Colleges that teach drone electronics need an inexpensive frame kit for a 3.5-inch FPV quadcopter. Students fit their own motors, boards, camera and battery, run the craft on a tether and then fly it in a dry, netted hall. They will knock it about, so a broken arm must come off with the boards in place, and schools want few kinds of spare. A dearer, stronger grade for outdoor flying may follow and should need no redesign.

The kit sells from a catalogue at 3,000 a year, with a works cost of about €15. The maker is a small firm for teaching equipment. It has lathes, mills, routers, a laser and rigid-plastic printers, and buys in mouldings, castings, pressings, die-cut goods, springs and fasteners.

| Need | Target or limit |
|---|---|
| Flying mass | 250 g, of which 200 g is the student's equipment |
| Propellers | 3.5 inch (88.9 mm), at least 5 mm between tips |
| Motors | sizes 1404 to 1505, M2 holes on 9 to 12 mm circles, 4 N thrust each |
| Storage tray for the bare frame | 190 x 160 x 45 mm |
| Boards | M2 holes on 20 and 25.5 mm squares, 17 mm of height |
| Camera | 19 or 20 mm wide, up to 20 mm high, 11 mm behind its pivot, one M2 hole a side |
| Camera tilt | at least 15 to 35° up, set by hand |
| Battery | four-cell pack, 650 to 850 mAh, strapped on |
| Video antenna | 4 mm stem, at the tail |
| Action-camera holder | M2 holes on a 32 mm square |
| Knock at a motor | 50 N up or down without a broken arm |
| Changing an arm | at most four frame screws |

---

**What the propellers leave for the body**

The propellers and the tray settle the plan. If the motors stand on a square with a 161.5 mm diagonal, they are 114 mm apart, and only 25 mm is left between the left and right propellers. Boards with holes on a 25.5 mm square don't fit there. A square of 131 mm gives the body room, but with 18.4 mm of pad and bumper beyond each motor it is about 168 mm long, and the tray takes 160. So I stretch the frame sideways: 131 mm across and 94.5 mm fore and aft. Tips then pass 5.6 mm apart, and 42.1 mm is left for the body. The ends of the decks are 38.8 mm wide, which leaves 1.65 mm a side.

The body is a stack. From below come a 2 mm bottom plate, 3 mm arms, a 1.5 mm middle plate, 20 mm standoffs and a 1.5 mm top plate. Boards sit between the decks and the battery lies on top, strapped round the top plate's waists.

**Sheet material, and its price**

Every plate and arm is flat, so one process can serve them all. Aluminium has nearly twice the density of a laminate, and the frame has only 50 g. Carbon-fibre epoxy, at about 55 GPa and 600 MPa, is the best structure, but I don't expect a whole frame of it to fit a €15 kit. I choose phenolic laminate for the plates. It weighs nearly the same and costs less, with about a seventh of the stiffness and a fifth of the strength. Only the arms are carbon, as phenolic ones would break at the knock. Carbon dust is harmful and conducts, so they are routed under extraction. Routing needs no die for each outline, and the plates' outlines can later be cut from carbon for the outdoor grade.

**Arms that come off**

One plate with all four arms would be simplest, but a single break would scrap it. I make four separate arms. Each is a flat fork: a main strut runs 56.1 mm from the motor to a middle standoff, and a brace leaves it 27.8 mm from the motor for an end standoff. In plan this is a triangle, so the brace helps the strut against fore-and-aft blows. A tongue runs on to the frame's centre and is clamped between bottom and middle plates. The fork is the same from both faces, so two are turned over and one spare serves all four corners.

The weakest section is at the strut's screw, where 6.8 mm of width loses a 2.2 mm hole. If I leave out the brace's help, an arm 4 mm thick has a section modulus of 4.6 x 4² / 6 = 12.3 mm³ there. A 50 N knock then gives 229 MPa, nearly twice what phenolic bears. So the arms are carbon, cut with the strut along the fibres. At 4 mm the four would weigh 5 g more than at 3 mm, so I make them 3 mm thick. The modulus is 4.6 x 3² / 6 = 6.9 mm³, thrust gives 4 x 56.1 / 6.9 = 33 MPa, and the knock gives 407 MPa.

Three screws hold an arm, all driven from below: one into each of its two standoffs, and one at the tongue into a press nut in the middle plate. Notches in arms and bottom plate let the board screws in from below too, and let an arm slide out past their heads.

The motor pad has three slots at 90°, which cover all the motor circles. A soft bumper stretches over each pad. Its skids hold the bottom plate 2 mm off the floor and the screw heads under it 0.7 mm.

**One cage for two camera widths**

The camera needs side plates that hold its pivot, yet lift out for service. Angle brackets would add pieces and screws. Instead each plate straddles a bridge of the middle plate, with a tenon behind it and a foot in front. The bridge is 6.3 mm long and the gap 6.4 mm, so it goes on by hand. A tab enters the top plate, which clamps the cage down. From seat to shoulder the camera plate measures 20.1 mm against standoffs of 20 mm. With both held to ±0.03 mm, 0.04 to 0.16 mm of pinch remains.

Laminate of 3 mm nominal varies too much for the slots, so these plates are faced to 2.8 mm, then thinned to 2 mm at the nose. Two 22 mm cross bars join them. A soft insert of 0.95 mm and a 0.5 mm shim on each side leave 19.1 mm for the narrow camera. Without the shims the gap is 20.1 mm for the wide one. The pivot screws set the friction, and pegs on the inserts run in arc slots that end the tilt at 10° and 40°.

**Soft and turned pieces**

There are 12,000 bumpers a year, and they must stretch and take knocks, so they are moulded in TPU. So are the inserts and the antenna mount, which grips the two rear standoffs and leans its tube back 35°. That bore leans away from the mould's draw, so its pin is a loose core, loaded by hand. At 3,000 shots a year I accept that. Standoffs and cross bars are turned from 7075 aluminium, 3.6 mm in diameter, and tapped M2 at both ends. The shims are die-cut PET film. Screws and press nuts are bought.

**Wires, assembly and service**

Motor wires follow the struts and enter between the standoffs. Carbon conducts, so the wires are taped clear of the struts' edges. The camera cable runs back between the camera plates, and the antenna lead leaves through the tail tube.

Assembly starts with the arms on the bottom plate. The middle plate follows with its nuts pressed in, then the clamp screws, the standoffs with their screws from below, and the antenna mount. The camera cage is built on the bench and set into the middle plate. It must be held upright until the top plate is over its tabs. The top plate's screws follow, then the bumpers. The standoffs are smooth, so fingers hold them while their screws go in wet with thread lock.

**Check against the brief**

- **Mass: not shown yet,** as my estimate passes by only 0.3 g. The frame's budget is 50 g. With 4 mm phenolic arms, longer screws, deeper camera plate tails and only small openings in the top plate's rear, the pieces would add up to 54.6 g. The carbon arms and their shallower bumpers save 3.3 g, the screws and tails 0.5 g, and two large windows over the rear boards 1.1 g, which leaves 49.7 g. Beside these windows the top plate keeps a band of 5 mm on each side. If all the equipment's 13 N at full thrust pulled midway between the standoffs, the bands would see 13 x 34.5 / 4 / 3.75 = 30 MPa, a quarter of phenolic's strength. The scales must settle the mass, and if they show more than 50 g, the decks' windows must grow.
- **Propeller gap: met,** 5.6 mm against 5 mm. The 1.65 mm between propeller and deck ends is tight. Play at the screws and the sway of a knocked arm must be added up, and the motors set further apart across the frame if a blade could touch. The tray has room for that, while the end standoffs must keep to the action-camera holder's 32 mm.
- **Motors and thrust: met.** The slots cover 9 to 12 mm, and 33 MPa is far below carbon's roughly 600 MPa.
- **Tray: met,** 169 x 140 x 39 mm over bumpers and cage, in a tray of 190 x 160 x 45 mm.
- **Boards: met.** Three places have both hole squares, and the decks are 20 mm apart, or 18.5 mm over the tips of the clamp screws. The camera plates' tails hang 2.8 mm below the top plate and leave 17.2 mm over the sides of the front board, which needs 17 mm. Tails of 3.5 mm would leave only 16.5 mm.
- **Camera and tilt: met** at 19 mm wide, 10 to 40°, and **to be tested** at 20 mm, where the opening in the top plate's front edge leaves only 0.1 mm a side and must be widened if a camera rubs. A camera of full height and depth clears the middle plate by about 0.3 mm at its closest.
- **Battery: to be tested** with real packs and straps.
- **Antenna: to be tested.** The bore is 3.9 mm at the mouth and just under 3.8 mm at its inner end, so it is 0.1 to 0.24 mm tighter than a 4 mm stem and has to stretch over it. A bore of 4.4 mm would let the stem in but not grip it. Samples must show that the grip holds and that the stem still goes in by hand.
- **Action-camera holder: met.** Two holes and the two front screws make the 32 mm square.
- **Knock: not shown yet.** Phenolic arms of 4 mm would reach their strength at about 26 N. The 3 mm carbon arms see 407 MPa of their 600 MPa, a factor of 1.5 before the brace's help. But this leaves out the stress peak at the hole's edge, which can use up that factor, and the bending of the narrower brace, which lies askew to the fibres. Both must be worked out, and the strut's root or the brace widened if they fail. A load test on a whole frame must then bear this out.
- **Changing an arm: met,** three frame screws, besides the motor's own.
- **Cost: not costed.** Phenolic plates, one arm for four corners and common screw sizes serve it. The carbon arms raise it, perhaps past €15, and must be priced.

Stiffness is the other ground for carbon. I estimate that a 4 mm phenolic arm with its motor would ring near 120 Hz, which may upset the flight controller. The 3 mm carbon arms are 7 x 0.42 = 2.9 times as stiff and ring near 200 Hz. Free flight waits until tethered runs have shown that this is enough.

**Open points**

- Holding up its release: the price of the carbon arms, their stress at hole and brace, their load test, the propellers' room beside the decks, the frame's mass on the scales, the antenna mount's grip, and the trials with a 20 mm camera and real batteries.

design.py (build123d, millimetres) builds the pieces and their assembly, and ends with product, the parts list, where each made piece names the folder of its shop programs. Its other words: bodies: what moves as one, the first standing still; joins: how the copies of a body hold; joints: a tree, each at 0 in the pose drawn; holds_by: the pair that keeps a setting, or hand, or load; stops: copies that meet at the end of a range; order: each copy with the way it comes from, and how far; show: about six seconds of the product at work; hosted: borne by the machine named in part_of; part_of: the larger machine; carries: the load of its use; yearly: how many are made in a year; spec: the ratings, loads, sizes and flows of such a product; tools: tool points with their payload; tolerances: datums, sizes and fits that matter, by piece.

FILE: design.py
"""Frame kit of a 3.5-inch FPV quadcopter. The nose points to -y; the origin lies on the floor amid the motor axes."""

from math import asin, atan2, cos, degrees, radians, sin, sqrt, tan

from build123d import *


FLIGHT_LAMINATE = "3K carbon-fibre epoxy sheet"
LAMINATE = "phenolic laminate"
SOFT = "TPU"  # 95 Shore A; moulded, as the shop prints none
POST_ALLOY = "aluminium 7075-T6"
FILM = "PET"

# Layers, from the floor up
BOTTOM_Z = 2  # the frame stands on its bumpers' skids, with the lower screws' heads clear of the floor
BOTTOM_T = 2
ARM_T = 3
MIDDLE_T = 1.5
STANDOFF_L = 20
TOP_T = 1.5
ARM_Z = BOTTOM_Z + BOTTOM_T
MIDDLE_Z = ARM_Z + ARM_T
STANDOFF_Z = MIDDLE_Z + MIDDLE_T
TOP_Z = STANDOFF_Z + STANDOFF_L
FRAME_H = TOP_Z + TOP_T

# M2 fastenings. The frame's screws are tightened to 0.15 N m.
THREAD_D = 2
THREAD_PITCH = 0.4
TAP_DRILL_D = 1.6
CLEAR_D = 2.2  # ISO 273, fine
SINK_HEAD_D, SINK_HEAD_H = 4, 1.2  # DIN 7991
TOP_SINK_D = 4.2
BUTTON_D, BUTTON_H, BUTTON_RIM_H, BUTTON_TOP_D, BUTTON_DOME_R = 3.5, 1.3, 0.3, 1.9, 2  # ISO 7380
KEY_AF, KEY_DEPTH, TIP_CHAMFER = 1.3, 0.8, 0.2
TOP_SCREW_L = 5
STRUT_SCREW_L = 10
BRACE_SCREW_L = 8
CLAMP_SCREW_L = 8
CAMERA_SCREW_L = 5
NUT_D, NUT_H = 4.5, 1  # flange of the press nut
NUT_SHANK_L, NUT_HOLE_D = 1.4, 3.25  # its shank, and the hole that this bites into
NUT_SHANK_D = 3.28  # the shank is knurled to 3.4 over the crests, and drawn plain at its mean size

# Places in the quarter x > 0, y > 0; the others are mirror images
MOTOR = Vector(131 / 2, 94.5 / 2)
STACK_SMALL, STACK_LARGE = 20, 25.5  # standard hole squares of flight controllers and video units
STACK_YS = (-STACK_LARGE, 0, STACK_LARGE)
MID_POST = Vector(21.25, STACK_LARGE / 2)
END_POST = Vector(16, MOTOR.Y)
DIAGONAL = degrees(atan2(MID_POST.Y, MID_POST.X))
CLAMP_AT = Vector(6.8, 5.2)  # amid the middle plate's rib
ACCESS_D = 4.2  # way for the head of a board's screw through bottom plate and arm
QUARTERS = ((1, 1), (-1, 1), (-1, -1), (1, -1))

# Arm
STRUT_ANGLE = degrees(atan2(MOTOR.Y - MID_POST.Y, MOTOR.X - MID_POST.X))
STRUT_TIP_W, STRUT_ROOT_W = 5.3, 6.8
FORK_FROM_MOTOR = 27.8
BRACE_TIP_W, BRACE_ROOT_W = 3.2, 5.4
FORK_OUTER_R, FORK_INNER_R = 7, 2
TONGUE_SIDE, TONGUE_BACK = 2.5, 3.8  # its edges from the diagonal, at the tip
TONGUE_GAP = 0.1  # between two tongues
HEAD_RELIEF_L = 5  # an arm slides out past the heads of the centre stack's screws
SLOT_ANGLES = (STRUT_ANGLE - 45, STRUT_ANGLE + 45, STRUT_ANGLE + 135)
MOTOR_PCD_MIN, MOTOR_PCD_MAX = 9, 12  # standard M2 circles of 1404 to 1505 motors
SHAFT_HOLE_D = 4.8
SIDE_HORN_L, END_HORN_L = 15.3, 14.7
HORN_R, HORN_TAPER = 2.3, 9.5
HEEL_R, HEEL_TAPER = 3, 26
HORN_BLEND_R, HEEL_BLEND_R, NOTCH_R = 16, 2, 1.2

# Bumper
RIM_T = 1.5
RIM_NOTCH_R = 0.4
RIM_END = 9.2  # from the motor axis, along the strut
RIM_GRIP = 0.2  # stretch over the pad, a side
SOLE_T = 0.8
SKID_L, SKID_W, SKID_TAPER = 7, 3, 10  # feet under the horns, taller than the heads of the motor screws
DRAFT, GRIP_DRAFT = 1, 0.5  # for the moulds
LEAD_IN = 0.3

# Body plates. The routed outlines of all plates and arms have a small edge break that is not drawn
LOBE_R = 3.4
WAIST_R = 23.3
TOP_WAIST_R = 13
TAIL_R = 50
BOTTOM_EDGE_R = 38.3
BOTTOM_NOTCH_X, BOTTOM_NOTCH_R = 5.8, 1.2
WINDOW_R = 1
SIDE_WINDOW_RIB = 3  # from the diagonal
TOP_SIDE_WINDOW_X, MIDDLE_SIDE_WINDOW_X, SIDE_WINDOW_R = 13.6, 14.1, 31

# Top plate
PRONG_END = Vector(16.5, -51.25)
ARCH_R = 10.1
HATCH_RIB, HATCH_BAND, HATCH_FRONT = 4, 9.8, -31.3
HATCH_APEX_R, HATCH_FRONT_R = 2, 2.5
HOLDER_SQUARE = 2 * END_POST.X  # of an action camera's holder, with the front screws
REAR_BAND, REAR_END, REAR_TIE = 5, 41.5, 3  # of the two rear windows; the tie between them braces the waists against the strap

# Middle plate
DIAMOND = 8.6  # centre to corner
STACK_RIB = STACK_LARGE / 2 - DIAMOND
STACK_BAND = 4.7  # between the waist and a stack's side window
END_WINDOW_X, REAR_WINDOW_Y, FRONT_WINDOW_Y = 8.1, 41.8, 43.5
SPINE_W = 3.8
CHIN_Y, CHIN_CORNER_X, CHIN_R = -57.2, 15.3, 4
CHIN_ARCH_Y, CHIN_ARCH_R = -60.4, 9.6

# Camera cage. In a camera plate x runs forward from the frame's centre and y up from the floor.
CAGE_W = 26
CHEEK_SHEET_T = 3  # varies by 0.2, so it is faced to size for the slots
CHEEK_T, CHEEK_NOSE_T = 2.8, 2
CHEEK_X = (CAGE_W - CHEEK_T) / 2
SIDE_PLAY, END_PLAY = 0.05, 0.1
CAGE_PINCH = 0.1  # from seat to shoulder a plate is this much taller than the standoffs, so the front screws clamp the cage
SEAT_Z, SHOULDER_Z = STANDOFF_Z - CAGE_PINCH / 2, TOP_Z + CAGE_PINCH / 2  # each deck gives half of it
CAGE_BAND = 0.03  # plus or minus, from seat to shoulder and on the standoffs' length, so that some pinch always stays
BRIDGE_PLAY = 0.05  # a side: tenon and foot slip over the middle plate's bridge by hand
SLOT_W = CHEEK_T + 2 * SIDE_PLAY
RELIEF_R = 0.9
TAB_FROM, TAB_TO = 31.4, 37
TAB_RELIEF_R, TAB_RELIEF_IN = 0.8, (0.25, 0.7)
SEAT = 51.7  # where the plate's foot meets the end of its open slot
TENON_FROM, TENON_TO, TENON_H = 42, 45.3, 1.4  # stands in the middle plate, so that the cage can't swing out
TENON_REAR_PLAY = 0.4  # the foot takes a blow from the front
BROW = 51.7  # where the plate rises in front of the top plate
BACK_HEEL, BACK_WAIST, BACK_KNEE = Vector(TENON_FROM, STANDOFF_Z + 1.5), Vector(46.5, STANDOFF_Z + 6), 45.5  # round the front board
TAIL_END, TAIL_H = 28, 2.8  # leaves 17.2 over the front board
UPPER_BAR = Vector(57.5, STANDOFF_Z + 27)
LOWER_BAR = Vector(67.3, STANDOFF_Z + 1)
BAR_BOSS_R = 3.3
NOSE_R = 19.6
CHEEK_CORNER_R, CHEEK_KNEE_R, TAB_R = 1, 5, 0.5
STEP_REAR, STEP_FOOT = 51, 57.5
STEP_Z, STEP_R = STANDOFF_Z + 1.7, 2.5
PIVOT = Vector(61.6, STANDOFF_Z + 14.5)  # a camera 20 high that reaches 11 behind it clears deck and bars
TILT_MIN, TILT_MAX = 10, 40
TILT = (TILT_MIN + TILT_MAX) / 2
BAR_L = CAGE_W - 2 * CHEEK_NOSE_T

# Camera seat: one M2 pivot screw a side. As drawn it takes a camera of 19; for one of 20 the two shims are left out.
CAMERA_W, WIDE_CAMERA_W = 19, 20  # standard micro camera, and digital HD camera
CAMERA_PLAY = 0.1  # either slides in; its screws then draw the plates on to it
INSERT_D = 17.2
INSERT_T = (BAR_L - WIDE_CAMERA_W - CAMERA_PLAY) / 2
BOSS_D, BOSS_H = 5.5, 0.15  # the insert slides on this small face, and its whole other face clings to the camera
PINCH_D = 1.7  # the insert's hole pinches the screw, which keeps it on the plate
PEG_R, PEG_D, PEG_L, PEG_WALL = 6.6, 3.2, 1.9, 0.8  # its hollow pegs run in arc slots of the plate, whose ends stop the tilt
PEG_PLAY = 0.3
PEG_SLOT_W = PEG_D + PEG_PLAY
SHIM_T = (WIDE_CAMERA_W - CAMERA_W) / 2  # the shim lies captive behind the insert
SHIM_HOLE_D = 3

# Standoffs and cross bars
POST_D = 3.6
POST_CHAMFER = 0.2
POST_THREAD_L, POST_MOUTH_D = 6, 2.2

# Antenna mount. Its origin lies midway between the rear standoffs, on the middle plate.
MOUNT_H = STANDOFF_L - 0.1
MOUNT_CORNER = Vector(11.1, 8.4)
MOUNT_LOBE_R = 3.35
MOUNT_FRONT_R = 47
MOUNT_CREST = 0.8  # where the roof starts to slope
ROOF_T, SKIRT_T, SKIRT_Z = 1.6, 1.3, 12
POCKET_X, POCKET_R = 15, 1
SLEEVE_D, SLEEVE_BORE_D, SLEEVE_TAPER = 5.4, 3.3, 1.5
ANTENNA_LEAN = 35  # back from upright
TUBE_Y, TUBE_L, TUBE_D, TUBE_BORE_D, FLARE_R = 5.8, 6.5, 6.6, 3.9, 2.4  # the bore grips a stem of 4


def polar(centre, length, angle):
    return Vector(centre) + Vector(length, 0).rotate(Axis.Z, angle)


def heading(a, b):
    return degrees(atan2(b.Y - a.Y, b.X - a.X))


def image(point, sx, sy):
    return Vector(sx * point.X, sy * point.Y)


def four(point):
    return [image(point, *signs) for signs in QUARTERS]


# An outline runs anticlockwise round a row of circles (centre, radius). A negative radius is a hollow, 0 a corner.
# A flank is a straight edge (point, heading) with the material on its left.
def flank(centre, radius, angle):
    return polar(centre, radius, angle - 90), angle


def tangent(first, second):
    """The flank from one circle to the next."""
    (a, ra), (b, rb) = first, second
    lean = (rb - ra) / (b - a).length
    lean = round(lean) if abs(lean) > 1 - 1e-9 else lean
    return flank(a, ra, heading(a, b) - degrees(asin(lean)))


def blend(first, second, radius):
    """The circle that rounds the corner between two flanks."""
    (a, from_angle), (b, to_angle) = first, second
    a, b = polar(a, radius, from_angle + 90), polar(b, radius, to_angle + 90)
    run = (b - a).length * sin(radians(to_angle - heading(a, b))) / sin(radians(to_angle - from_angle))
    return polar(a, run, from_angle), radius


def bridge(a, b, lobe, radius):
    """The circle that touches two equal lobes: a hollow between them, or a bow round both."""
    rise = sqrt((radius - lobe) ** 2 - (b - a).length ** 2 / 4)
    return polar((a + b) / 2, rise, heading(a, b) + (90 if radius > 0 else -90)), radius


def both_sides(circles):
    """The circles of the side x > 0, then their mirror images."""
    return circles + [(image(c, -1, 1), r) for c, r in reversed(circles) if abs(c.X) > 1e-6]


def outline(circles):
    """The face inside the arcs of these circles and the tangents between them."""
    ways = [tangent(a, b)[1] for a, b in zip(circles, circles[1:] + circles[:1])]
    edges = []
    for k, (centre, radius) in enumerate(circles):
        come, go = ways[k - 1], ways[k]
        end = polar(centre, radius, go - 90)
        if radius:
            turn = (go - come) % 360 if radius > 0 else -((come - go) % 360)
            edges.append(Edge.make_three_point_arc(polar(centre, radius, come - 90), polar(centre, radius, come + turn / 2 - 90), end))
        start = polar(*circles[(k + 1) % len(circles)], go - 90)
        if (start - end).length > 1e-5:
            edges.append(Edge.make_line(end, start))
    return Face(Wire(edges))


def round_corner(sketch, near, radius):
    fillet(sketch.vertices().sort_by_distance(near)[0], radius)


def strut_flanks(motor, grow=0):
    """The strut's edges: out to the motor, and back to the body."""
    tip, root = (motor, STRUT_TIP_W / 2 + grow), (motor - MOTOR + MID_POST, STRUT_ROOT_W / 2 + grow)
    return tangent(root, tip), tangent(tip, root)


def pad_circles(motor, grow=0, notch=NOTCH_R):
    """The motor pad with its two horns and its heel, grown all round."""
    side_angle, end_angle, heel_angle = SLOT_ANGLES
    side_horn = polar(motor, SIDE_HORN_L, side_angle), HORN_R + grow
    end_horn = polar(motor, END_HORN_L, end_angle), HORN_R + grow
    heel = polar(motor, MOTOR_PCD_MAX / 2, heel_angle), HEEL_R + grow
    out, back = strut_flanks(motor, grow)
    return [
        blend(out, flank(*side_horn, side_angle + HORN_TAPER), grow - HORN_BLEND_R),
        side_horn,
        blend(flank(*side_horn, side_angle + 180 - HORN_TAPER), flank(*end_horn, end_angle + HORN_TAPER), -notch),
        end_horn,
        blend(flank(*end_horn, end_angle + 180 - HORN_TAPER), flank(*heel, heel_angle + HEEL_TAPER), -notch),
        heel,
        blend(flank(*heel, heel_angle + 90 + HEEL_TAPER), back, grow - HEEL_BLEND_R),
    ]


def motor_slots(motor):
    with BuildSketch(mode=Mode.PRIVATE) as slots:
        for angle in SLOT_ANGLES:
            with Locations(polar(motor, (MOTOR_PCD_MIN + MOTOR_PCD_MAX) / 4, angle)):
                SlotCenterToCenter((MOTOR_PCD_MAX - MOTOR_PCD_MIN) / 2, CLEAR_D, rotation=angle)
    return slots.sketch


def make_arm():
    """A flat fork, the same from both faces, so one piece serves all four corners."""
    root = MID_POST, STRUT_ROOT_W / 2
    tongue_side, tongue_back = tangent((Vector(), TONGUE_SIDE), root), tangent(root, (Vector(), TONGUE_BACK))
    fork, brace_root = (polar(MOTOR, -FORK_FROM_MOTOR, STRUT_ANGLE), BRACE_TIP_W / 2), (END_POST, BRACE_ROOT_W / 2)
    tip, back = Vector(TONGUE_GAP / 2, TONGUE_GAP / 2), strut_flanks(MOTOR)[1]
    with BuildPart() as arm:
        with BuildSketch():
            add(outline([
                (tip, 0),
                blend((tip, 0), tongue_side, 0),
                root,
                *pad_circles(MOTOR),
                blend(back, tangent(fork, brace_root), -FORK_OUTER_R),
                brace_root,
                blend(tangent(brace_root, fork), back, -FORK_INNER_R),
                blend(back, tongue_back, -HORN_BLEND_R),
                blend(tongue_back, (tip, 270), 0),
            ]))
            with Locations(*[((square - HEAD_RELIEF_L) / 2, square / 2) for square in (STACK_SMALL, STACK_LARGE)]):
                SlotCenterToCenter(HEAD_RELIEF_L, ACCESS_D, mode=Mode.SUBTRACT)
            add(motor_slots(MOTOR), mode=Mode.SUBTRACT)
        extrude(amount=ARM_T)
        with Locations(MID_POST, END_POST, CLAMP_AT):
            Hole(CLEAR_D / 2)
        with Locations(MOTOR):
            Hole(SHAFT_HOLE_D / 2)
    return arm.part


def pad_section(grow, notch, height):
    """The pad about the origin with a stub of the strut, as a section of the bumper."""
    out, back = strut_flanks(Vector(), grow)
    stub = polar(Vector(), -2 * RIM_END, STRUT_ANGLE), STRUT_ANGLE - 90
    return Pos(0, 0, height) * outline([blend(stub, out, 0), *pad_circles(Vector(), grow, notch), blend(back, stub, 0)])


def make_bumper_right():
    """A soft shoe for the pad. Its origin is on the motor axis, on the sole's underside."""
    top, edge = SOLE_T + ARM_T, SOLE_T + ARM_T - LEAD_IN
    lean, opening = edge * tan(radians(DRAFT)), ARM_T * tan(radians(GRIP_DRAFT))
    outside = [(0, 0), (lean, edge), (lean + LEAD_IN, top)]
    inside = [(-RIM_GRIP, SOLE_T), (opening - RIM_GRIP, edge), (opening - RIM_GRIP + LEAD_IN, top)]
    with BuildPart() as bumper:
        loft([pad_section(RIM_T - less, RIM_NOTCH_R + less, z) for less, z in outside], ruled=True)
        loft([pad_section(grow, NOTCH_R - grow, z) for grow, z in inside], ruled=True, mode=Mode.SUBTRACT)
        split(bisect_by=Plane(polar(Vector(), -RIM_END, STRUT_ANGLE), z_dir=polar((0, 0, -tan(radians(DRAFT))), 1, STRUT_ANGLE)))
        with BuildSketch():
            for angle, length in zip(SLOT_ANGLES, (SIDE_HORN_L, END_HORN_L)):
                with Locations(polar(Vector(), length + HORN_R - SKID_L / 2, angle)):
                    SlotOverall(SKID_L, SKID_W, rotation=angle)
        extrude(amount=SOLE_T - ARM_Z, taper=SKID_TAPER)
        extrude(motor_slots(Vector()), SOLE_T, mode=Mode.SUBTRACT)
    return bumper.part


def make_bumper_left():
    """The mirror image, for the other diagonal."""
    with BuildPart() as bumper:
        add(mirror(make_bumper_right(), Plane.YZ, mode=Mode.PRIVATE))
    return bumper.part


WAIST = bridge(MID_POST, END_POST, LOBE_R, -WAIST_R)[0]


def body_side(mid_waist):
    """Lobes and waists of a long plate on the side x > 0, from the front standoff to the tail."""
    front_post, front_mid = image(END_POST, 1, -1), image(MID_POST, 1, -1)
    return [
        (front_post, LOBE_R), (image(WAIST, 1, -1), -WAIST_R),
        (front_mid, LOBE_R), bridge(front_mid, MID_POST, LOBE_R, -mid_waist),
        (MID_POST, LOBE_R), (WAIST, -WAIST_R),
        (END_POST, LOBE_R), bridge(END_POST, image(END_POST, -1, 1), LOBE_R, -TAIL_R),
    ]


def wedge_window(apex, half_angle, centre, radius):
    """Two windows, left and right: a wedge that opens outward, ended by an arc."""
    with BuildSketch(mode=Mode.PRIVATE) as window:
        Polygon(apex, polar(apex, STACK_LARGE / 2, -half_angle), polar(apex, STACK_LARGE / 2, half_angle), align=None)
        with Locations(centre):
            Circle(radius, mode=Mode.SUBTRACT)
        fillet(window.vertices(), WINDOW_R)
        mirror(about=Plane.YZ)
    return window.sketch


def side_windows(outer_x):
    return wedge_window(Vector(SIDE_WINDOW_RIB / sin(radians(DIAGONAL)), 0), DIAGONAL, (outer_x + SIDE_WINDOW_R, 0), SIDE_WINDOW_R)


def hatch():
    """The top plate's large opening over the front stack."""
    apex = Vector(0, -HATCH_RIB / cos(radians(DIAGONAL)))
    shoulder = polar(apex, END_POST.X, -DIAGONAL)
    with BuildSketch(mode=Mode.PRIVATE) as window:
        Polygon(apex, image(shoulder, -1, 1), (-shoulder.X, HATCH_FRONT), (shoulder.X, HATCH_FRONT), shoulder, align=None)
        with Locations(*four(WAIST)[2:]):
            Circle(WAIST_R + HATCH_BAND, mode=Mode.SUBTRACT)
        fillet(window.vertices().group_by(Axis.Y)[0], HATCH_FRONT_R)
        fillet(window.vertices().group_by(Axis.Y)[-2], WINDOW_R)
        round_corner(window, apex, HATCH_APEX_R)
    return window.sketch


def rear_windows():
    """The top plate's two openings over the rear stack."""
    apex = Vector(0, HATCH_RIB / cos(radians(DIAGONAL)))
    shoulder = polar(apex, END_POST.X, DIAGONAL)
    with BuildSketch(mode=Mode.PRIVATE) as windows:
        Polygon(apex, shoulder, (shoulder.X, REAR_END), (-shoulder.X, REAR_END), image(shoulder, -1, 1), align=None)
        with Locations(*four(WAIST)[:2]):
            Circle(WAIST_R + REAR_BAND, mode=Mode.SUBTRACT)
        with Locations((0, WAIST.Y)):
            Rectangle(2 * END_POST.X, REAR_TIE, mode=Mode.SUBTRACT)
        fillet(windows.vertices(), WINDOW_R)
    return windows.sketch


def mortises(rear, front):
    """Two slots for the camera plates, relieved at the corners."""
    with BuildSketch(mode=Mode.PRIVATE) as slots:
        with Locations((0, -(rear + front) / 2)), GridLocations(2 * CHEEK_X, 0, 2, 1):
            Rectangle(SLOT_W, front - rear)
            with GridLocations(SLOT_W - 2 * TAB_RELIEF_IN[0], front - rear - 2 * TAB_RELIEF_IN[1], 2, 2):
                Circle(TAB_RELIEF_R)
    return slots.sketch


def make_top_plate():
    """Carries the battery, which is strapped round its waists and lies over countersunk screws."""
    arch = Vector(0, -END_POST.Y)
    with BuildPart() as plate:
        with BuildSketch():
            add(outline(both_sides([(arch, -ARCH_R), (Vector(ARCH_R, PRONG_END.Y), 0), (PRONG_END, 0), *body_side(TOP_WAIST_R)])))
            add(hatch(), mode=Mode.SUBTRACT)
            add(side_windows(TOP_SIDE_WINDOW_X), mode=Mode.SUBTRACT)
            add(rear_windows(), mode=Mode.SUBTRACT)
            add(mortises(TAB_FROM - END_PLAY, TAB_TO + END_PLAY), mode=Mode.SUBTRACT)
        extrude(amount=TOP_T)
        with Locations(Plane.XY.offset(TOP_T)):
            with Locations(*TOP_SUNK):
                CounterSinkHole(CLEAR_D / 2, TOP_SINK_D / 2, counter_sink_angle=90)
            with Locations((0, HOLDER_SQUARE / 2 - END_POST.Y)), GridLocations(HOLDER_SQUARE, HOLDER_SQUARE, 2, 2):
                Hole(CLEAR_D / 2)
    return plate.part


def make_middle_plate():
    """The long deck on the arms, with three places for boards."""
    chin_corner = Vector(CHIN_CORNER_X, CHIN_Y)
    chin = blend((chin_corner, 0), tangent((chin_corner, 0), (image(END_POST, 1, -1), LOBE_R)), CHIN_R)
    window_apex = STACK_LARGE + STACK_RIB
    slot_end = BRIDGE_PLAY - SEAT
    with BuildPart() as plate:
        with BuildSketch():
            add(outline(both_sides([chin, *body_side(WAIST_R)])))
            with Locations((0, CHIN_ARCH_Y)):
                Circle(CHIN_ARCH_R, mode=Mode.SUBTRACT)
            add(mortises(TENON_FROM - TENON_REAR_PLAY, TENON_TO + BRIDGE_PLAY), mode=Mode.SUBTRACT)
            # Open slots for the camera plates' feet, relieved at the corners
            with Locations((CHEEK_X, slot_end), (-CHEEK_X, slot_end)):
                Rectangle(SLOT_W, slot_end - CHIN_ARCH_Y, align=(Align.CENTER, Align.MAX), mode=Mode.SUBTRACT)
                with Locations((0, -RELIEF_R)), GridLocations(SLOT_W, 0, 2, 1):
                    Circle(RELIEF_R, mode=Mode.SUBTRACT)
            add(side_windows(MIDDLE_SIDE_WINDOW_X), mode=Mode.SUBTRACT)
            with GridLocations(0, STACK_LARGE, 1, 2):
                RectangleRounded(DIAMOND * sqrt(2), DIAMOND * sqrt(2), WINDOW_R, rotation=45, mode=Mode.SUBTRACT)
            for way in (1, -1):
                add(wedge_window(Vector(STACK_RIB, way * STACK_LARGE), 45, image(WAIST, 1, way), WAIST_R + STACK_BAND), mode=Mode.SUBTRACT)
            with BuildSketch(mode=Mode.SUBTRACT) as ends:
                for way, base in ((1, REAR_WINDOW_Y), (-1, FRONT_WINDOW_Y)):
                    knee, corner = Vector(END_WINDOW_X, window_apex + END_WINDOW_X), Vector(END_WINDOW_X, base)
                    Polygon((0, way * window_apex), image(knee, way, way), image(corner, way, way), image(corner, -way, way), image(knee, -way, way), align=None)
                Rectangle(SPINE_W, END_POST.Y, align=(Align.CENTER, Align.MAX), mode=Mode.SUBTRACT)
                fillet(ends.vertices(), WINDOW_R)
        extrude(amount=MIDDLE_T)
        with Locations(*POSTS, *STACK_HOLES):
            Hole(CLEAR_D / 2)
        with Locations(*four(CLAMP_AT)):
            Hole(NUT_HOLE_D / 2)
    return plate.part


def make_bottom_plate():
    """The cross that clamps the arms' tongues. Its legs are notched, so that every board screw goes in from below. The underside is up."""
    lobe, notch = (MID_POST, LOBE_R), (Vector(BOTTOM_NOTCH_X, 0), 0)
    front_lobe = image(MID_POST, 1, -1), LOBE_R
    edge = bridge(MID_POST, image(MID_POST, -1, 1), LOBE_R, -BOTTOM_EDGE_R)
    side = blend(tangent(front_lobe, notch), tangent(notch, lobe), -BOTTOM_NOTCH_R)
    inner, outer = (Vector(square / 2, square / 2) for square in (STACK_SMALL, STACK_LARGE))
    with BuildPart() as plate:
        with BuildSketch() as profile:
            add(outline(both_sides([(image(edge[0], 1, -1), edge[1]), front_lobe, side, lobe, edge])))
            for middle, end in zip(four((inner + outer) / 2), four(outer)):
                SlotCenterPoint(middle, end, ACCESS_D, mode=Mode.SUBTRACT)
            for corner in four(polar(inner, ACCESS_D / 2, 135)) + four(polar(outer, ACCESS_D / 2, 15)):
                round_corner(profile, corner, WINDOW_R)
        extrude(amount=BOTTOM_T)
        with Locations(*four(MID_POST), *four(CLAMP_AT)):
            Hole(CLEAR_D / 2)
    return plate.part


def cheek_step():
    """Where the camera plate is thinned from the inside, for the insert and the cross bars."""
    far, high = LOWER_BAR.X + NOSE_R, UPPER_BAR.Y + 2 * BAR_BOSS_R
    with BuildSketch(mode=Mode.PRIVATE) as step:
        Polygon((STEP_REAR, high), (STEP_REAR, STEP_Z), (STEP_FOOT, STEP_Z), (STEP_FOOT, 0), (far, 0), (far, high), align=None)
        round_corner(step, (STEP_REAR, STEP_Z), STEP_R)
        round_corner(step, (STEP_FOOT, STEP_Z), CHEEK_CORNER_R)
    return step.sketch


def arc_slot(pivot, radius, middle, span, width):
    with BuildSketch(mode=Mode.PRIVATE) as slot:
        with BuildLine(mode=Mode.PRIVATE):
            path = CenterArc(pivot, radius, middle - span / 2, span)
        SlotArc(path, width)
    return slot.sketch


def make_camera_plate_left():
    """It straddles a bridge of the middle plate between tenon and foot, and the top plate clamps it down. The inner face is up."""
    sole, toe, belly = LOWER_BAR.Y - BAR_BOSS_R, STANDOFF_Z - TENON_H, TOP_Z - TAIL_H
    tail = [Vector(BROW, SHOULDER_Z), Vector(TAIL_END, SHOULDER_Z), Vector(TAIL_END, belly)]
    back = [Vector(BACK_KNEE, belly), BACK_WAIST]
    tenon = [Vector(TENON_FROM, toe), Vector(TENON_TO, toe)]
    seat, foot = [Vector(TENON_TO, SEAT_Z), Vector(SEAT, SEAT_Z)], Vector(SEAT, sole)
    with BuildPart() as plate:
        with BuildSketch() as profile:
            nose = [(LOWER_BAR, BAR_BOSS_R), bridge(LOWER_BAR, UPPER_BAR, BAR_BOSS_R, NOSE_R), (UPPER_BAR, BAR_BOSS_R)]
            add(outline(nose + [(corner, 0) for corner in (*tail, *back, BACK_HEEL, *tenon, *seat, foot)]))
            for corner in back:
                round_corner(profile, corner, CHEEK_KNEE_R)
            for corner in (*tail, BACK_HEEL, foot):
                round_corner(profile, corner, CHEEK_CORNER_R)
            with Locations((TAB_FROM, TOP_Z)):
                Rectangle(TAB_TO - TAB_FROM, TOP_T, align=Align.MIN)
            for corner in (*tenon, (TAB_FROM, FRAME_H), (TAB_TO, FRAME_H)):
                round_corner(profile, corner, TAB_R)
            # Reliefs let both plates down to the roots of tab, tenon and foot
            with Locations((TAB_FROM - RELIEF_R, SHOULDER_Z), (TAB_TO + RELIEF_R, SHOULDER_Z), (TENON_TO + RELIEF_R, SEAT_Z), (SEAT - RELIEF_R, SEAT_Z)):
                Circle(RELIEF_R, mode=Mode.SUBTRACT)
            for angle in (0, 180):
                add(arc_slot(PIVOT, PEG_R, angle, TILT_MAX - TILT_MIN - degrees(PEG_PLAY / PEG_R), PEG_SLOT_W), mode=Mode.SUBTRACT)
        extrude(amount=CHEEK_T)
        extrude(Plane.XY.offset(CHEEK_NOSE_T) * cheek_step(), CHEEK_T, mode=Mode.SUBTRACT)
        with Locations(UPPER_BAR, LOWER_BAR, PIVOT):
            Hole(CLEAR_D / 2)
    return plate.part


def make_camera_plate_right():
    """The mirror image, with its inner face up too."""
    with BuildPart() as plate:
        add(mirror(make_camera_plate_left(), Plane.YZ, mode=Mode.PRIVATE))
    return plate.part


def make_camera_insert():
    """A soft washer that tilts with the camera, the same either way round. Its pegs point to -z."""
    with BuildPart() as insert:
        with BuildSketch(Plane.XY.offset(INSERT_T)):
            Circle(INSERT_D / 2)
        extrude(amount=BOSS_H - INSERT_T, taper=DRAFT)
        with BuildSketch(Plane.XY.offset(BOSS_H)):
            Circle(BOSS_D / 2)
        extrude(amount=-BOSS_H, taper=45)
        with BuildSketch(Plane.XY.offset(BOSS_H)), GridLocations(2 * PEG_R, 0, 2, 1):
            Circle(PEG_D / 2)
        extrude(amount=-BOSS_H - PEG_L, taper=GRIP_DRAFT)
        chamfer(insert.edges().group_by(Axis.Z)[0], LEAD_IN)
        with BuildSketch(Plane.XY.offset(-PEG_L)), GridLocations(2 * PEG_R, 0, 2, 1):
            Circle(PEG_D / 2 - PEG_WALL)
        extrude(amount=PEG_L + BOSS_H, taper=DRAFT, mode=Mode.SUBTRACT)
        with BuildSketch():
            Circle(PINCH_D / 2)
        extrude(amount=INSERT_T, taper=DRAFT, mode=Mode.SUBTRACT)
    return insert.part


def make_camera_shim():
    """Packs an insert out to a camera of 19. Its notches take the insert's pegs."""
    with BuildPart() as shim:
        with BuildSketch():
            Circle(INSERT_D / 2)
            Circle(SHIM_HOLE_D / 2, mode=Mode.SUBTRACT)
            with GridLocations(2 * PEG_R + PEG_SLOT_W, 0, 2, 1):
                SlotCenterToCenter(PEG_SLOT_W, PEG_SLOT_W, mode=Mode.SUBTRACT)
        extrude(amount=SHIM_T)
    return shim.part


def tapped_post(length):
    """Round bar, drilled through, with an M2 thread in each end."""
    mouth = (POST_MOUTH_D - THREAD_D) / 2
    end = [(TAP_DRILL_D / 2, POST_THREAD_L), (THREAD_D / 2, POST_THREAD_L), (THREAD_D / 2, mouth), (POST_MOUTH_D / 2, 0), (POST_D / 2 - POST_CHAMFER, 0), (POST_D / 2, POST_CHAMFER)]
    with BuildPart() as post:
        with BuildSketch(Plane.XZ):
            Polygon(*end, *[(r, length - z) for r, z in reversed(end)], align=None)
        revolve(axis=Axis.Z)
    return post.part


def make_standoff():
    return tapped_post(STANDOFF_L)


def make_cross_bar():
    return tapped_post(BAR_L)


ROOF_SLOPE = tan(radians(ANTENNA_LEAN))
TUBE_FOOT_R = TUBE_D / 2 + TUBE_L * tan(radians(DRAFT))
TUBE_PLANE = Plane((0, TUBE_Y, MOUNT_H - (TUBE_Y - MOUNT_CREST) * ROOF_SLOPE), x_dir=(1, 0, 0), z_dir=(0, ROOF_SLOPE, 1))


def over_roof(depth=0, reach=40):
    """All that lies above the antenna mount's roof, or above a surface that much below it."""
    crest = Vector(MOUNT_CREST - depth * tan(radians(ANTENNA_LEAN / 2)), MOUNT_H - depth)
    with BuildPart(mode=Mode.PRIVATE) as room:
        with BuildSketch(Plane.YZ):
            Polygon((-reach, crest.Y), crest, crest + Vector(reach, -reach * ROOF_SLOPE), crest + Vector(reach, reach), (-reach, crest.Y + reach), align=None)
        extrude(amount=reach, both=True)
    return room.part


def mount_plan(height):
    shrink = (MOUNT_H - height) * tan(radians(DRAFT))
    post = Vector(END_POST.X, 0)
    lobe, rear = (post, MOUNT_LOBE_R - shrink), (MOUNT_CORNER - Vector(0, shrink), 180)
    slant = flank(*lobe, tangent((post, MOUNT_LOBE_R), (MOUNT_CORNER, 0))[1])
    front = bridge(-post, post, MOUNT_LOBE_R, -MOUNT_FRONT_R)
    return Pos(0, 0, height) * outline(both_sides([(front[0], front[1] - shrink), lobe, blend(slant, rear, 0)]))


def pocket_plan(height):
    """The hollow under the roof, open to the front."""
    grow = (SKIRT_Z - height) * tan(radians(DRAFT))
    wall = SKIRT_T + (MOUNT_H - SKIRT_Z) * tan(radians(DRAFT)) - grow
    post = Vector(END_POST.X, 0)
    slant = flank(post, MOUNT_LOBE_R - wall, tangent((post, MOUNT_LOBE_R), (MOUNT_CORNER, 0))[1])
    side, rear = (Vector(POCKET_X + grow, -2 * MOUNT_LOBE_R), 90), (Vector(0, MOUNT_CORNER.Y - wall), 180)
    return Pos(0, 0, height) * outline(both_sides([(side[0], 0), blend(side, slant, POCKET_R + grow), blend(slant, rear, POCKET_R + grow)]))


def antenna_bore():
    """It widens toward the mouth, from where its pin is drawn."""
    length = TUBE_L + ROOF_T
    with BuildPart(mode=Mode.PRIVATE) as bore:
        with Locations(TUBE_PLANE.offset(-ROOF_T)):
            Cone(TUBE_BORE_D / 2 - length * tan(radians(GRIP_DRAFT)), TUBE_BORE_D / 2, length, align=(Align.CENTER, Align.CENTER, Align.MIN))
    return bore.part


def sleeve_bores(way):
    """The upper (1) or lower (-1) halves of the bores, which grip the standoffs at half height."""
    half, waist = MOUNT_H / 2, SLEEVE_BORE_D / 2
    mouth = waist + half * tan(radians(SLEEVE_TAPER))
    with BuildPart(mode=Mode.PRIVATE) as bores:
        with BuildSketch(Plane.XZ):
            with Locations((END_POST.X, half)):
                Polygon((0, 0), (waist, 0), (mouth, way * half), (0, way * half), align=None)
        revolve(axis=Axis((END_POST.X, 0, 0), (0, 0, 1)))
        mirror(about=Plane.YZ)
    return bores.part


def make_antenna_mount():
    """A hollow bridge on two sleeves, with a leaning tube for the video antenna."""
    with BuildPart() as mount:
        loft([mount_plan(SKIRT_Z), mount_plan(MOUNT_H)], ruled=True)
        pocket = loft([pocket_plan(SKIRT_Z), pocket_plan(MOUNT_H)], ruled=True, mode=Mode.PRIVATE)
        add(pocket - over_roof(ROOF_T), mode=Mode.SUBTRACT)
        with GridLocations(2 * END_POST.X, 0, 2, 1):
            Cone(SLEEVE_D / 2, SLEEVE_D / 2 + MOUNT_H * tan(radians(DRAFT)), MOUNT_H, align=(Align.CENTER, Align.CENTER, Align.MIN))
        add(over_roof(), mode=Mode.SUBTRACT)
        with BuildSketch(Plane(TUBE_PLANE.origin, x_dir=(1, 0, 0), z_dir=-TUBE_PLANE.y_dir)) as tube:
            Polygon((0, -ROOF_T), (TUBE_D / 2, -ROOF_T), (TUBE_FOOT_R + FLARE_R, 0), (TUBE_FOOT_R, 0), (TUBE_D / 2, TUBE_L), (0, TUBE_L), align=None)
            round_corner(tube, (TUBE_FOOT_R, 0), FLARE_R)
        revolve(axis=Axis(TUBE_PLANE.origin, TUBE_PLANE.z_dir))
        add([antenna_bore(), sleeve_bores(1), sleeve_bores(-1)], mode=Mode.SUBTRACT)
    return mount.part


def shank(length):
    return [(0, -length), (THREAD_D / 2 - TIP_CHAMFER, -length), (THREAD_D / 2, TIP_CHAMFER - length)]


SINK_RIM_H = SINK_HEAD_H - (SINK_HEAD_D - THREAD_D) / 2
TOP_HEAD_Z = FRAME_H + SINK_RIM_H - (TOP_SINK_D - SINK_HEAD_D) / 2


def countersunk_screw(length):
    with BuildPart() as screw:
        with BuildSketch(Plane.XZ):
            Polygon(*shank(length), (THREAD_D / 2, -SINK_HEAD_H), (SINK_HEAD_D / 2, -SINK_RIM_H), (SINK_HEAD_D / 2, 0), (0, 0), align=None)
        revolve(axis=Axis.Z)
        with BuildSketch():
            RegularPolygon(KEY_AF / 2, 6, major_radius=False)
        extrude(amount=-KEY_DEPTH, mode=Mode.SUBTRACT)
    return screw.part


def button_screw(length):
    with BuildPart() as screw:
        with BuildSketch(Plane.XZ):
            with BuildLine():
                Polyline((BUTTON_TOP_D / 2, BUTTON_H), (0, BUTTON_H), *shank(length), (THREAD_D / 2, 0), (BUTTON_D / 2, 0), (BUTTON_D / 2, BUTTON_RIM_H))
                RadiusArc((BUTTON_D / 2, BUTTON_RIM_H), (BUTTON_TOP_D / 2, BUTTON_H), -BUTTON_DOME_R)
            make_face()
        revolve(axis=Axis.Z)
        with BuildSketch(Plane.XY.offset(BUTTON_H)):
            RegularPolygon(KEY_AF / 2, 6, major_radius=False)
        extrude(amount=-KEY_DEPTH, mode=Mode.SUBTRACT)
    return screw.part


def make_press_nut():
    with BuildPart() as nut:
        Cylinder(NUT_D / 2, NUT_H, align=(Align.CENTER, Align.CENTER, Align.MIN))
        Cylinder(NUT_SHANK_D / 2, NUT_SHANK_L, align=(Align.CENTER, Align.CENTER, Align.MAX))
        chamfer(nut.edges().group_by(Axis.Z)[0], LEAD_IN)
        Hole(THREAD_D / 2)
    return nut.part


POSTS = four(MID_POST) + four(END_POST)
TOP_SUNK, TOP_FRONT = POSTS[:6], POSTS[6:]
STACK_HOLES = sorted({(x, y + dy) for y in STACK_YS for square in (STACK_SMALL, STACK_LARGE) for x, dy, _ in four(Vector(square / 2, square / 2))})


def at(point, height, under=False):
    return Location((point.X, point.Y, height), (180 * under, 0, 0))


def cage(side, point=Vector(), inward=0, outward=False):
    """A place on the outer face of the left (1) or right (-1) camera plate, with z into the cage or out of it."""
    face = Plane((side * CAGE_W / 2, 0, 0), x_dir=(0, -side, 0), z_dir=(-side, 0, 0))
    return Location(face) * Location((side * point.X, point.Y, inward), (180 * outward, 0, 0))


def copies(name, *numbers):
    return [f"{name}-{n}" for n in numbers]


def thread(male, start, end):
    return {"male": male, "d": THREAD_D, "pitch": THREAD_PITCH, "from": [0, 0, start], "to": [0, 0, end]}


def screw(kind, length, lock="set with low-strength liquid thread lock"):  # wet, it runs in freely, so fingers can hold a standoff
    start = -SINK_HEAD_H if kind == SUNK else 0
    return {"bought": f"{kind} M2x{length}, steel 10.9, nickel plated, {lock}", "material": "bolt steel 23MnB4", "finish": "nickel", "threads": [thread(True, start, -length)]}


def laminate(folder):
    return {"folder": folder, "material": LAMINATE, "finish": "#555557 plastic"}


def soft(folder):
    return {"folder": folder, "material": SOFT, "finish": "#1c1c1d plastic"}


def post(folder, length):
    return {"folder": folder, "material": POST_ALLOY, "finish": "#303032 anodised aluminium",
            "threads": [thread(False, 0, POST_THREAD_L), thread(False, length, length - POST_THREAD_L)]}


def cheek_steps(n, inside, outside):
    return [{"put": [CHEEKS[n - 1]]},
            *[{"put": [f"Camera {piece}-{n}"], "from": way, "travel": 12} for piece, way in (("shim", inside), ("insert", inside), ("screw", outside))]]


SUNK, BUTTON = "DIN 7991 countersunk socket screw", "ISO 7380 button head socket screw"
UP, DOWN, LEFT, RIGHT = [0, 0, 1], [0, 0, -1], [1, 0, 0], [-1, 0, 0]
BUMPERS = ["Right-hand bumper-1", "Left-hand bumper-1", "Right-hand bumper-2", "Left-hand bumper-2"]
HANDS = (("left", 1), ("right", -1))
CHEEKS = ["Left camera plate-1", "Right camera plate-1"]
TILTS = ["camera tilt", "camera tilt right"]
SEAT_MIDDLE, POST_FACE_R = (TENON_TO + SEAT) / 2, (POST_MOUTH_D + POST_D) / 4
THRUST_N = 4  # of one 1404 motor with a 3.5-inch propeller
PAYLOAD_KG, FLYING_KG = 0.2, 0.25


if __name__ == "__main__":
    arm, standoff, cross_bar, nut = make_arm(), make_standoff(), make_cross_bar(), make_press_nut()
    bumper_right, bumper_left, insert, shim = make_bumper_right(), make_bumper_left(), make_camera_insert(), make_camera_shim()
    top_screw, cage_screw, camera_screw = countersunk_screw(TOP_SCREW_L), button_screw(TOP_SCREW_L), button_screw(CAMERA_SCREW_L)
    strut_screw, brace_screw, clamp_screw = (button_screw(length) for length in (STRUT_SCREW_L, BRACE_SCREW_L, CLAMP_SCREW_L))
    motors, sole_z = four(MOTOR), ARM_Z - SOLE_T
    assembly = Compound(children=[
        Location((0, 0, ARM_Z), (180, 0, 0)) * make_bottom_plate(),  # Bottom plate-1
        Location((0, 0, ARM_Z)) * arm,  # Arm-1
        Location((0, 0, MIDDLE_Z), (0, 180, 0)) * arm,  # Arm-2
        Location((0, 0, ARM_Z), (0, 0, 180)) * arm,  # Arm-3
        Location((0, 0, MIDDLE_Z), (180, 0, 0)) * arm,  # Arm-4
        Location((0, 0, MIDDLE_Z)) * make_middle_plate(),  # Middle plate-1
        *[at(p, STANDOFF_Z) * nut for p in four(CLAMP_AT)],  # Press nut
        *[at(p, BOTTOM_Z, under=True) * clamp_screw for p in four(CLAMP_AT)],  # Clamp screw
        *[at(p, STANDOFF_Z) * standoff for p in POSTS],  # Standoff
        *[at(p, BOTTOM_Z, under=True) * strut_screw for p in four(MID_POST)],  # Strut screw
        *[at(p, ARM_Z, under=True) * brace_screw for p in four(END_POST)],  # Brace screw
        Location((0, END_POST.Y, STANDOFF_Z)) * make_antenna_mount(),  # Antenna mount-1
        cage(1) * make_camera_plate_left(),  # Left camera plate-1
        cage(-1) * make_camera_plate_right(),  # Right camera plate-1
        *[cage(side, PIVOT, CHEEK_NOSE_T) * shim for side in (1, -1)],  # Camera shim
        *[cage(side, PIVOT, CHEEK_NOSE_T + SHIM_T) * insert for side in (1, -1)],  # Camera insert
        *[cage(1, p, CHEEK_NOSE_T) * cross_bar for p in (UPPER_BAR, LOWER_BAR)],  # Cross bar
        *[cage(side, p, outward=True) * cage_screw for side in (1, -1) for p in (UPPER_BAR, LOWER_BAR)],  # Cage screw
        *[cage(side, PIVOT, outward=True) * camera_screw for side in (1, -1)],  # Camera screw
        Location((0, 0, TOP_Z)) * make_top_plate(),  # Top plate-1
        *[at(p, TOP_HEAD_Z) * top_screw for p in TOP_SUNK],  # Top screw
        *[at(p, FRAME_H) * cage_screw for p in TOP_FRONT],  # Front screw
        at(motors[0], sole_z) * bumper_right,  # Right-hand bumper-1
        at(motors[2], sole_z) * Rot(0, 0, 180) * bumper_right,  # Right-hand bumper-2
        at(motors[1], sole_z) * bumper_left,  # Left-hand bumper-1
        at(motors[3], sole_z) * Rot(0, 0, 180) * bumper_left,  # Left-hand bumper-2
    ])


product = {
    "name": "3.5-inch FPV quadcopter frame",
    "yearly": 3000,
    "part_of": "3.5-inch FPV quadcopter",
    "pieces": {
        "Bottom plate": laminate("bottom_plate"),
        "Arm": {**laminate("arm"), "material": FLIGHT_LAMINATE, "finish": "#29292b plastic"},
        "Middle plate": laminate("middle_plate"),
        "Top plate": laminate("top_plate"),
        "Left camera plate": laminate("camera_plate_left"),
        "Right camera plate": laminate("camera_plate_right"),
        "Standoff": post("standoff", STANDOFF_L),
        "Cross bar": post("cross_bar", BAR_L),
        "Right-hand bumper": soft("bumper_right"),
        "Left-hand bumper": soft("bumper_left"),
        "Antenna mount": soft("antenna_mount"),
        "Camera insert": soft("camera_insert"),
        "Camera shim": {"folder": "camera_shim", "material": FILM, "finish": "#1c1c1d plastic"},
        "Press nut": {"bought": "knurled press nut M2 for 1.5 mm laminate, steel", "material": "free-cutting steel 11SMnPb30", "finish": "nickel", "threads": [thread(False, NUT_H, -NUT_SHANK_L)]},
        "Clamp screw": screw(BUTTON, CLAMP_SCREW_L),
        "Strut screw": screw(BUTTON, STRUT_SCREW_L),
        "Top screw": screw(SUNK, TOP_SCREW_L),
        "Brace screw": screw(BUTTON, BRACE_SCREW_L),
        "Cage screw": screw(BUTTON, TOP_SCREW_L),
        "Front screw": screw(BUTTON, TOP_SCREW_L),
        "Camera screw": {**screw(BUTTON, CAMERA_SCREW_L, lock="with nylon patch"), "hosted": True},
    },
    # The builder's camera is not in the kit. Each of its two seats is a hinge by itself, until the camera links them.
    "bodies": {"frame": ["Middle plate-1"],
               **{f"{hand} camera seat": [f"Camera {piece}-{n}" for piece in ("insert", "shim", "screw")] for n, (hand, _) in enumerate(HANDS, 1)}},
    "joins": [
        *[[nut, "Middle plate-1", "press"] for nut in copies("Press nut", 1, 2, 3, 4)],
        # The bumpers are stretched on; the builder's motor screws later hold them too
        *[[bumper, f"Arm-{n}", "press"] for n, bumper in enumerate(BUMPERS, 1)],
        *[["Antenna mount-1", standoff, "press"] for standoff in copies("Standoff", 5, 6)],
        *[[f"Camera screw-{n}", f"Camera insert-{n}", "press"] for n in (1, 2)],
    ],
    # Each screw clamps plate, shim, insert and camera together, and that friction keeps the angle.
    # In the bare kit the insert is the screw's nut.
    "joints": [{"name": name, "type": "hinge", "on": "frame", "moves": f"{hand} camera seat", "at": [side * CAGE_W / 2, -PIVOT.X, PIVOT.Y], "axis": RIGHT,
                "range": [TILT_MIN - TILT, TILT_MAX - TILT], "holds_by": [shim, cheek]}
               for name, (hand, side), shim, cheek in zip(TILTS, HANDS, copies("Camera shim", 1, 2), CHEEKS)],
    "stops": [{"joint": name, "at": end - TILT, "between": [insert, cheek]}
              for name, insert, cheek in zip(TILTS, copies("Camera insert", 1, 2), CHEEKS) for end in (TILT_MIN, TILT_MAX)],
    "order": [
        {"put": ["Bottom plate-1"]},
        *[{"put": [arm], "from": UP, "travel": 20} for arm in copies("Arm", 1, 2, 3, 4)],
        {"group": "deck", "steps": [{"put": ["Middle plate-1"]}, {"put": copies("Press nut", 1, 2, 3, 4), "from": UP, "travel": 10}]},
        {"put": ["@deck"], "from": UP, "travel": 20},
        {"put": copies("Clamp screw", 1, 2, 3, 4), "from": DOWN, "travel": 15},
        # Each standoff is held while its screw is driven from below
        {"put": copies("Standoff", *range(1, 9)), "from": UP, "travel": 20},
        {"put": copies("Strut screw", 1, 2, 3, 4) + copies("Brace screw", 1, 2, 3, 4), "from": DOWN, "travel": 20},
        {"put": ["Antenna mount-1"], "from": UP, "travel": 30},
        {"group": "right cheek", "steps": cheek_steps(2, inside=LEFT, outside=RIGHT)},
        # The builder draws the camera screws back to the inserts' faces to slide the camera in
        {"group": "cage", "steps": [
            *cheek_steps(1, inside=RIGHT, outside=LEFT),
            {"put": copies("Cross bar", 1, 2), "from": RIGHT, "travel": 10},
            {"put": copies("Cage screw", 1, 2), "from": LEFT, "travel": 12},
            {"put": ["@right cheek"], "from": RIGHT, "travel": 15},
            {"put": copies("Cage screw", 3, 4), "from": RIGHT, "travel": 12},
        ]},
        # The cage is held upright until the top plate is over its tabs
        {"put": ["@cage"], "from": UP, "travel": 30},
        {"put": ["Top plate-1"], "from": UP, "travel": 20},
        {"put": copies("Top screw", *range(1, 7)) + copies("Front screw", 1, 2), "from": UP, "travel": 15},
        {"put": BUMPERS, "from": DOWN, "travel": 15},
    ],
    # The kit is sold without motors, boards or cables, so it has no drives; its pads and hole squares take the builder's.
    "show": [{"move": {name: angle - TILT for name in TILTS}, "seconds": seconds} for angle, seconds in ((TILT_MIN, 1.5), (TILT_MAX, 3), (TILT, 1.5))],
    "tools": [{"on": "Top plate-1", "at": [0, 0, FRAME_H], "payload_kg": PAYLOAD_KG}],
    "carries": [{"on": ["Top plate-1"], "newtons": round(4 * THRUST_N * PAYLOAD_KG / FLYING_KG)}],  # the payload at full thrust
    "tolerances": {
        "Standoff": {"datums": [[POST_FACE_R, 0, 0]], "features": [{"at": [POST_FACE_R, 0, STANDOFF_L], "place": CAGE_BAND}]},
        **{f"{hand.title()} camera plate": {"datums": [[side * SEAT_MIDDLE, SEAT_Z, CHEEK_T / 2]],
                                            "features": [{"at": [side * SEAT_MIDDLE, SHOULDER_Z, CHEEK_T / 2], "place": CAGE_BAND}]} for hand, side in HANDS},
    },
    "spec": {
        "grams": 50,
        "size": [170, 142, None],
        "mates": [["Middle plate-1", f"holes {square}"] for square in (STACK_SMALL, STACK_LARGE)],
        "loads": [{"on": f"Arm-{n}", "newtons": THRUST_N, "way": UP, "at": [p.X, p.Y, MIDDLE_Z]} for n, p in enumerate(four(MOTOR), 1)],
    },
}
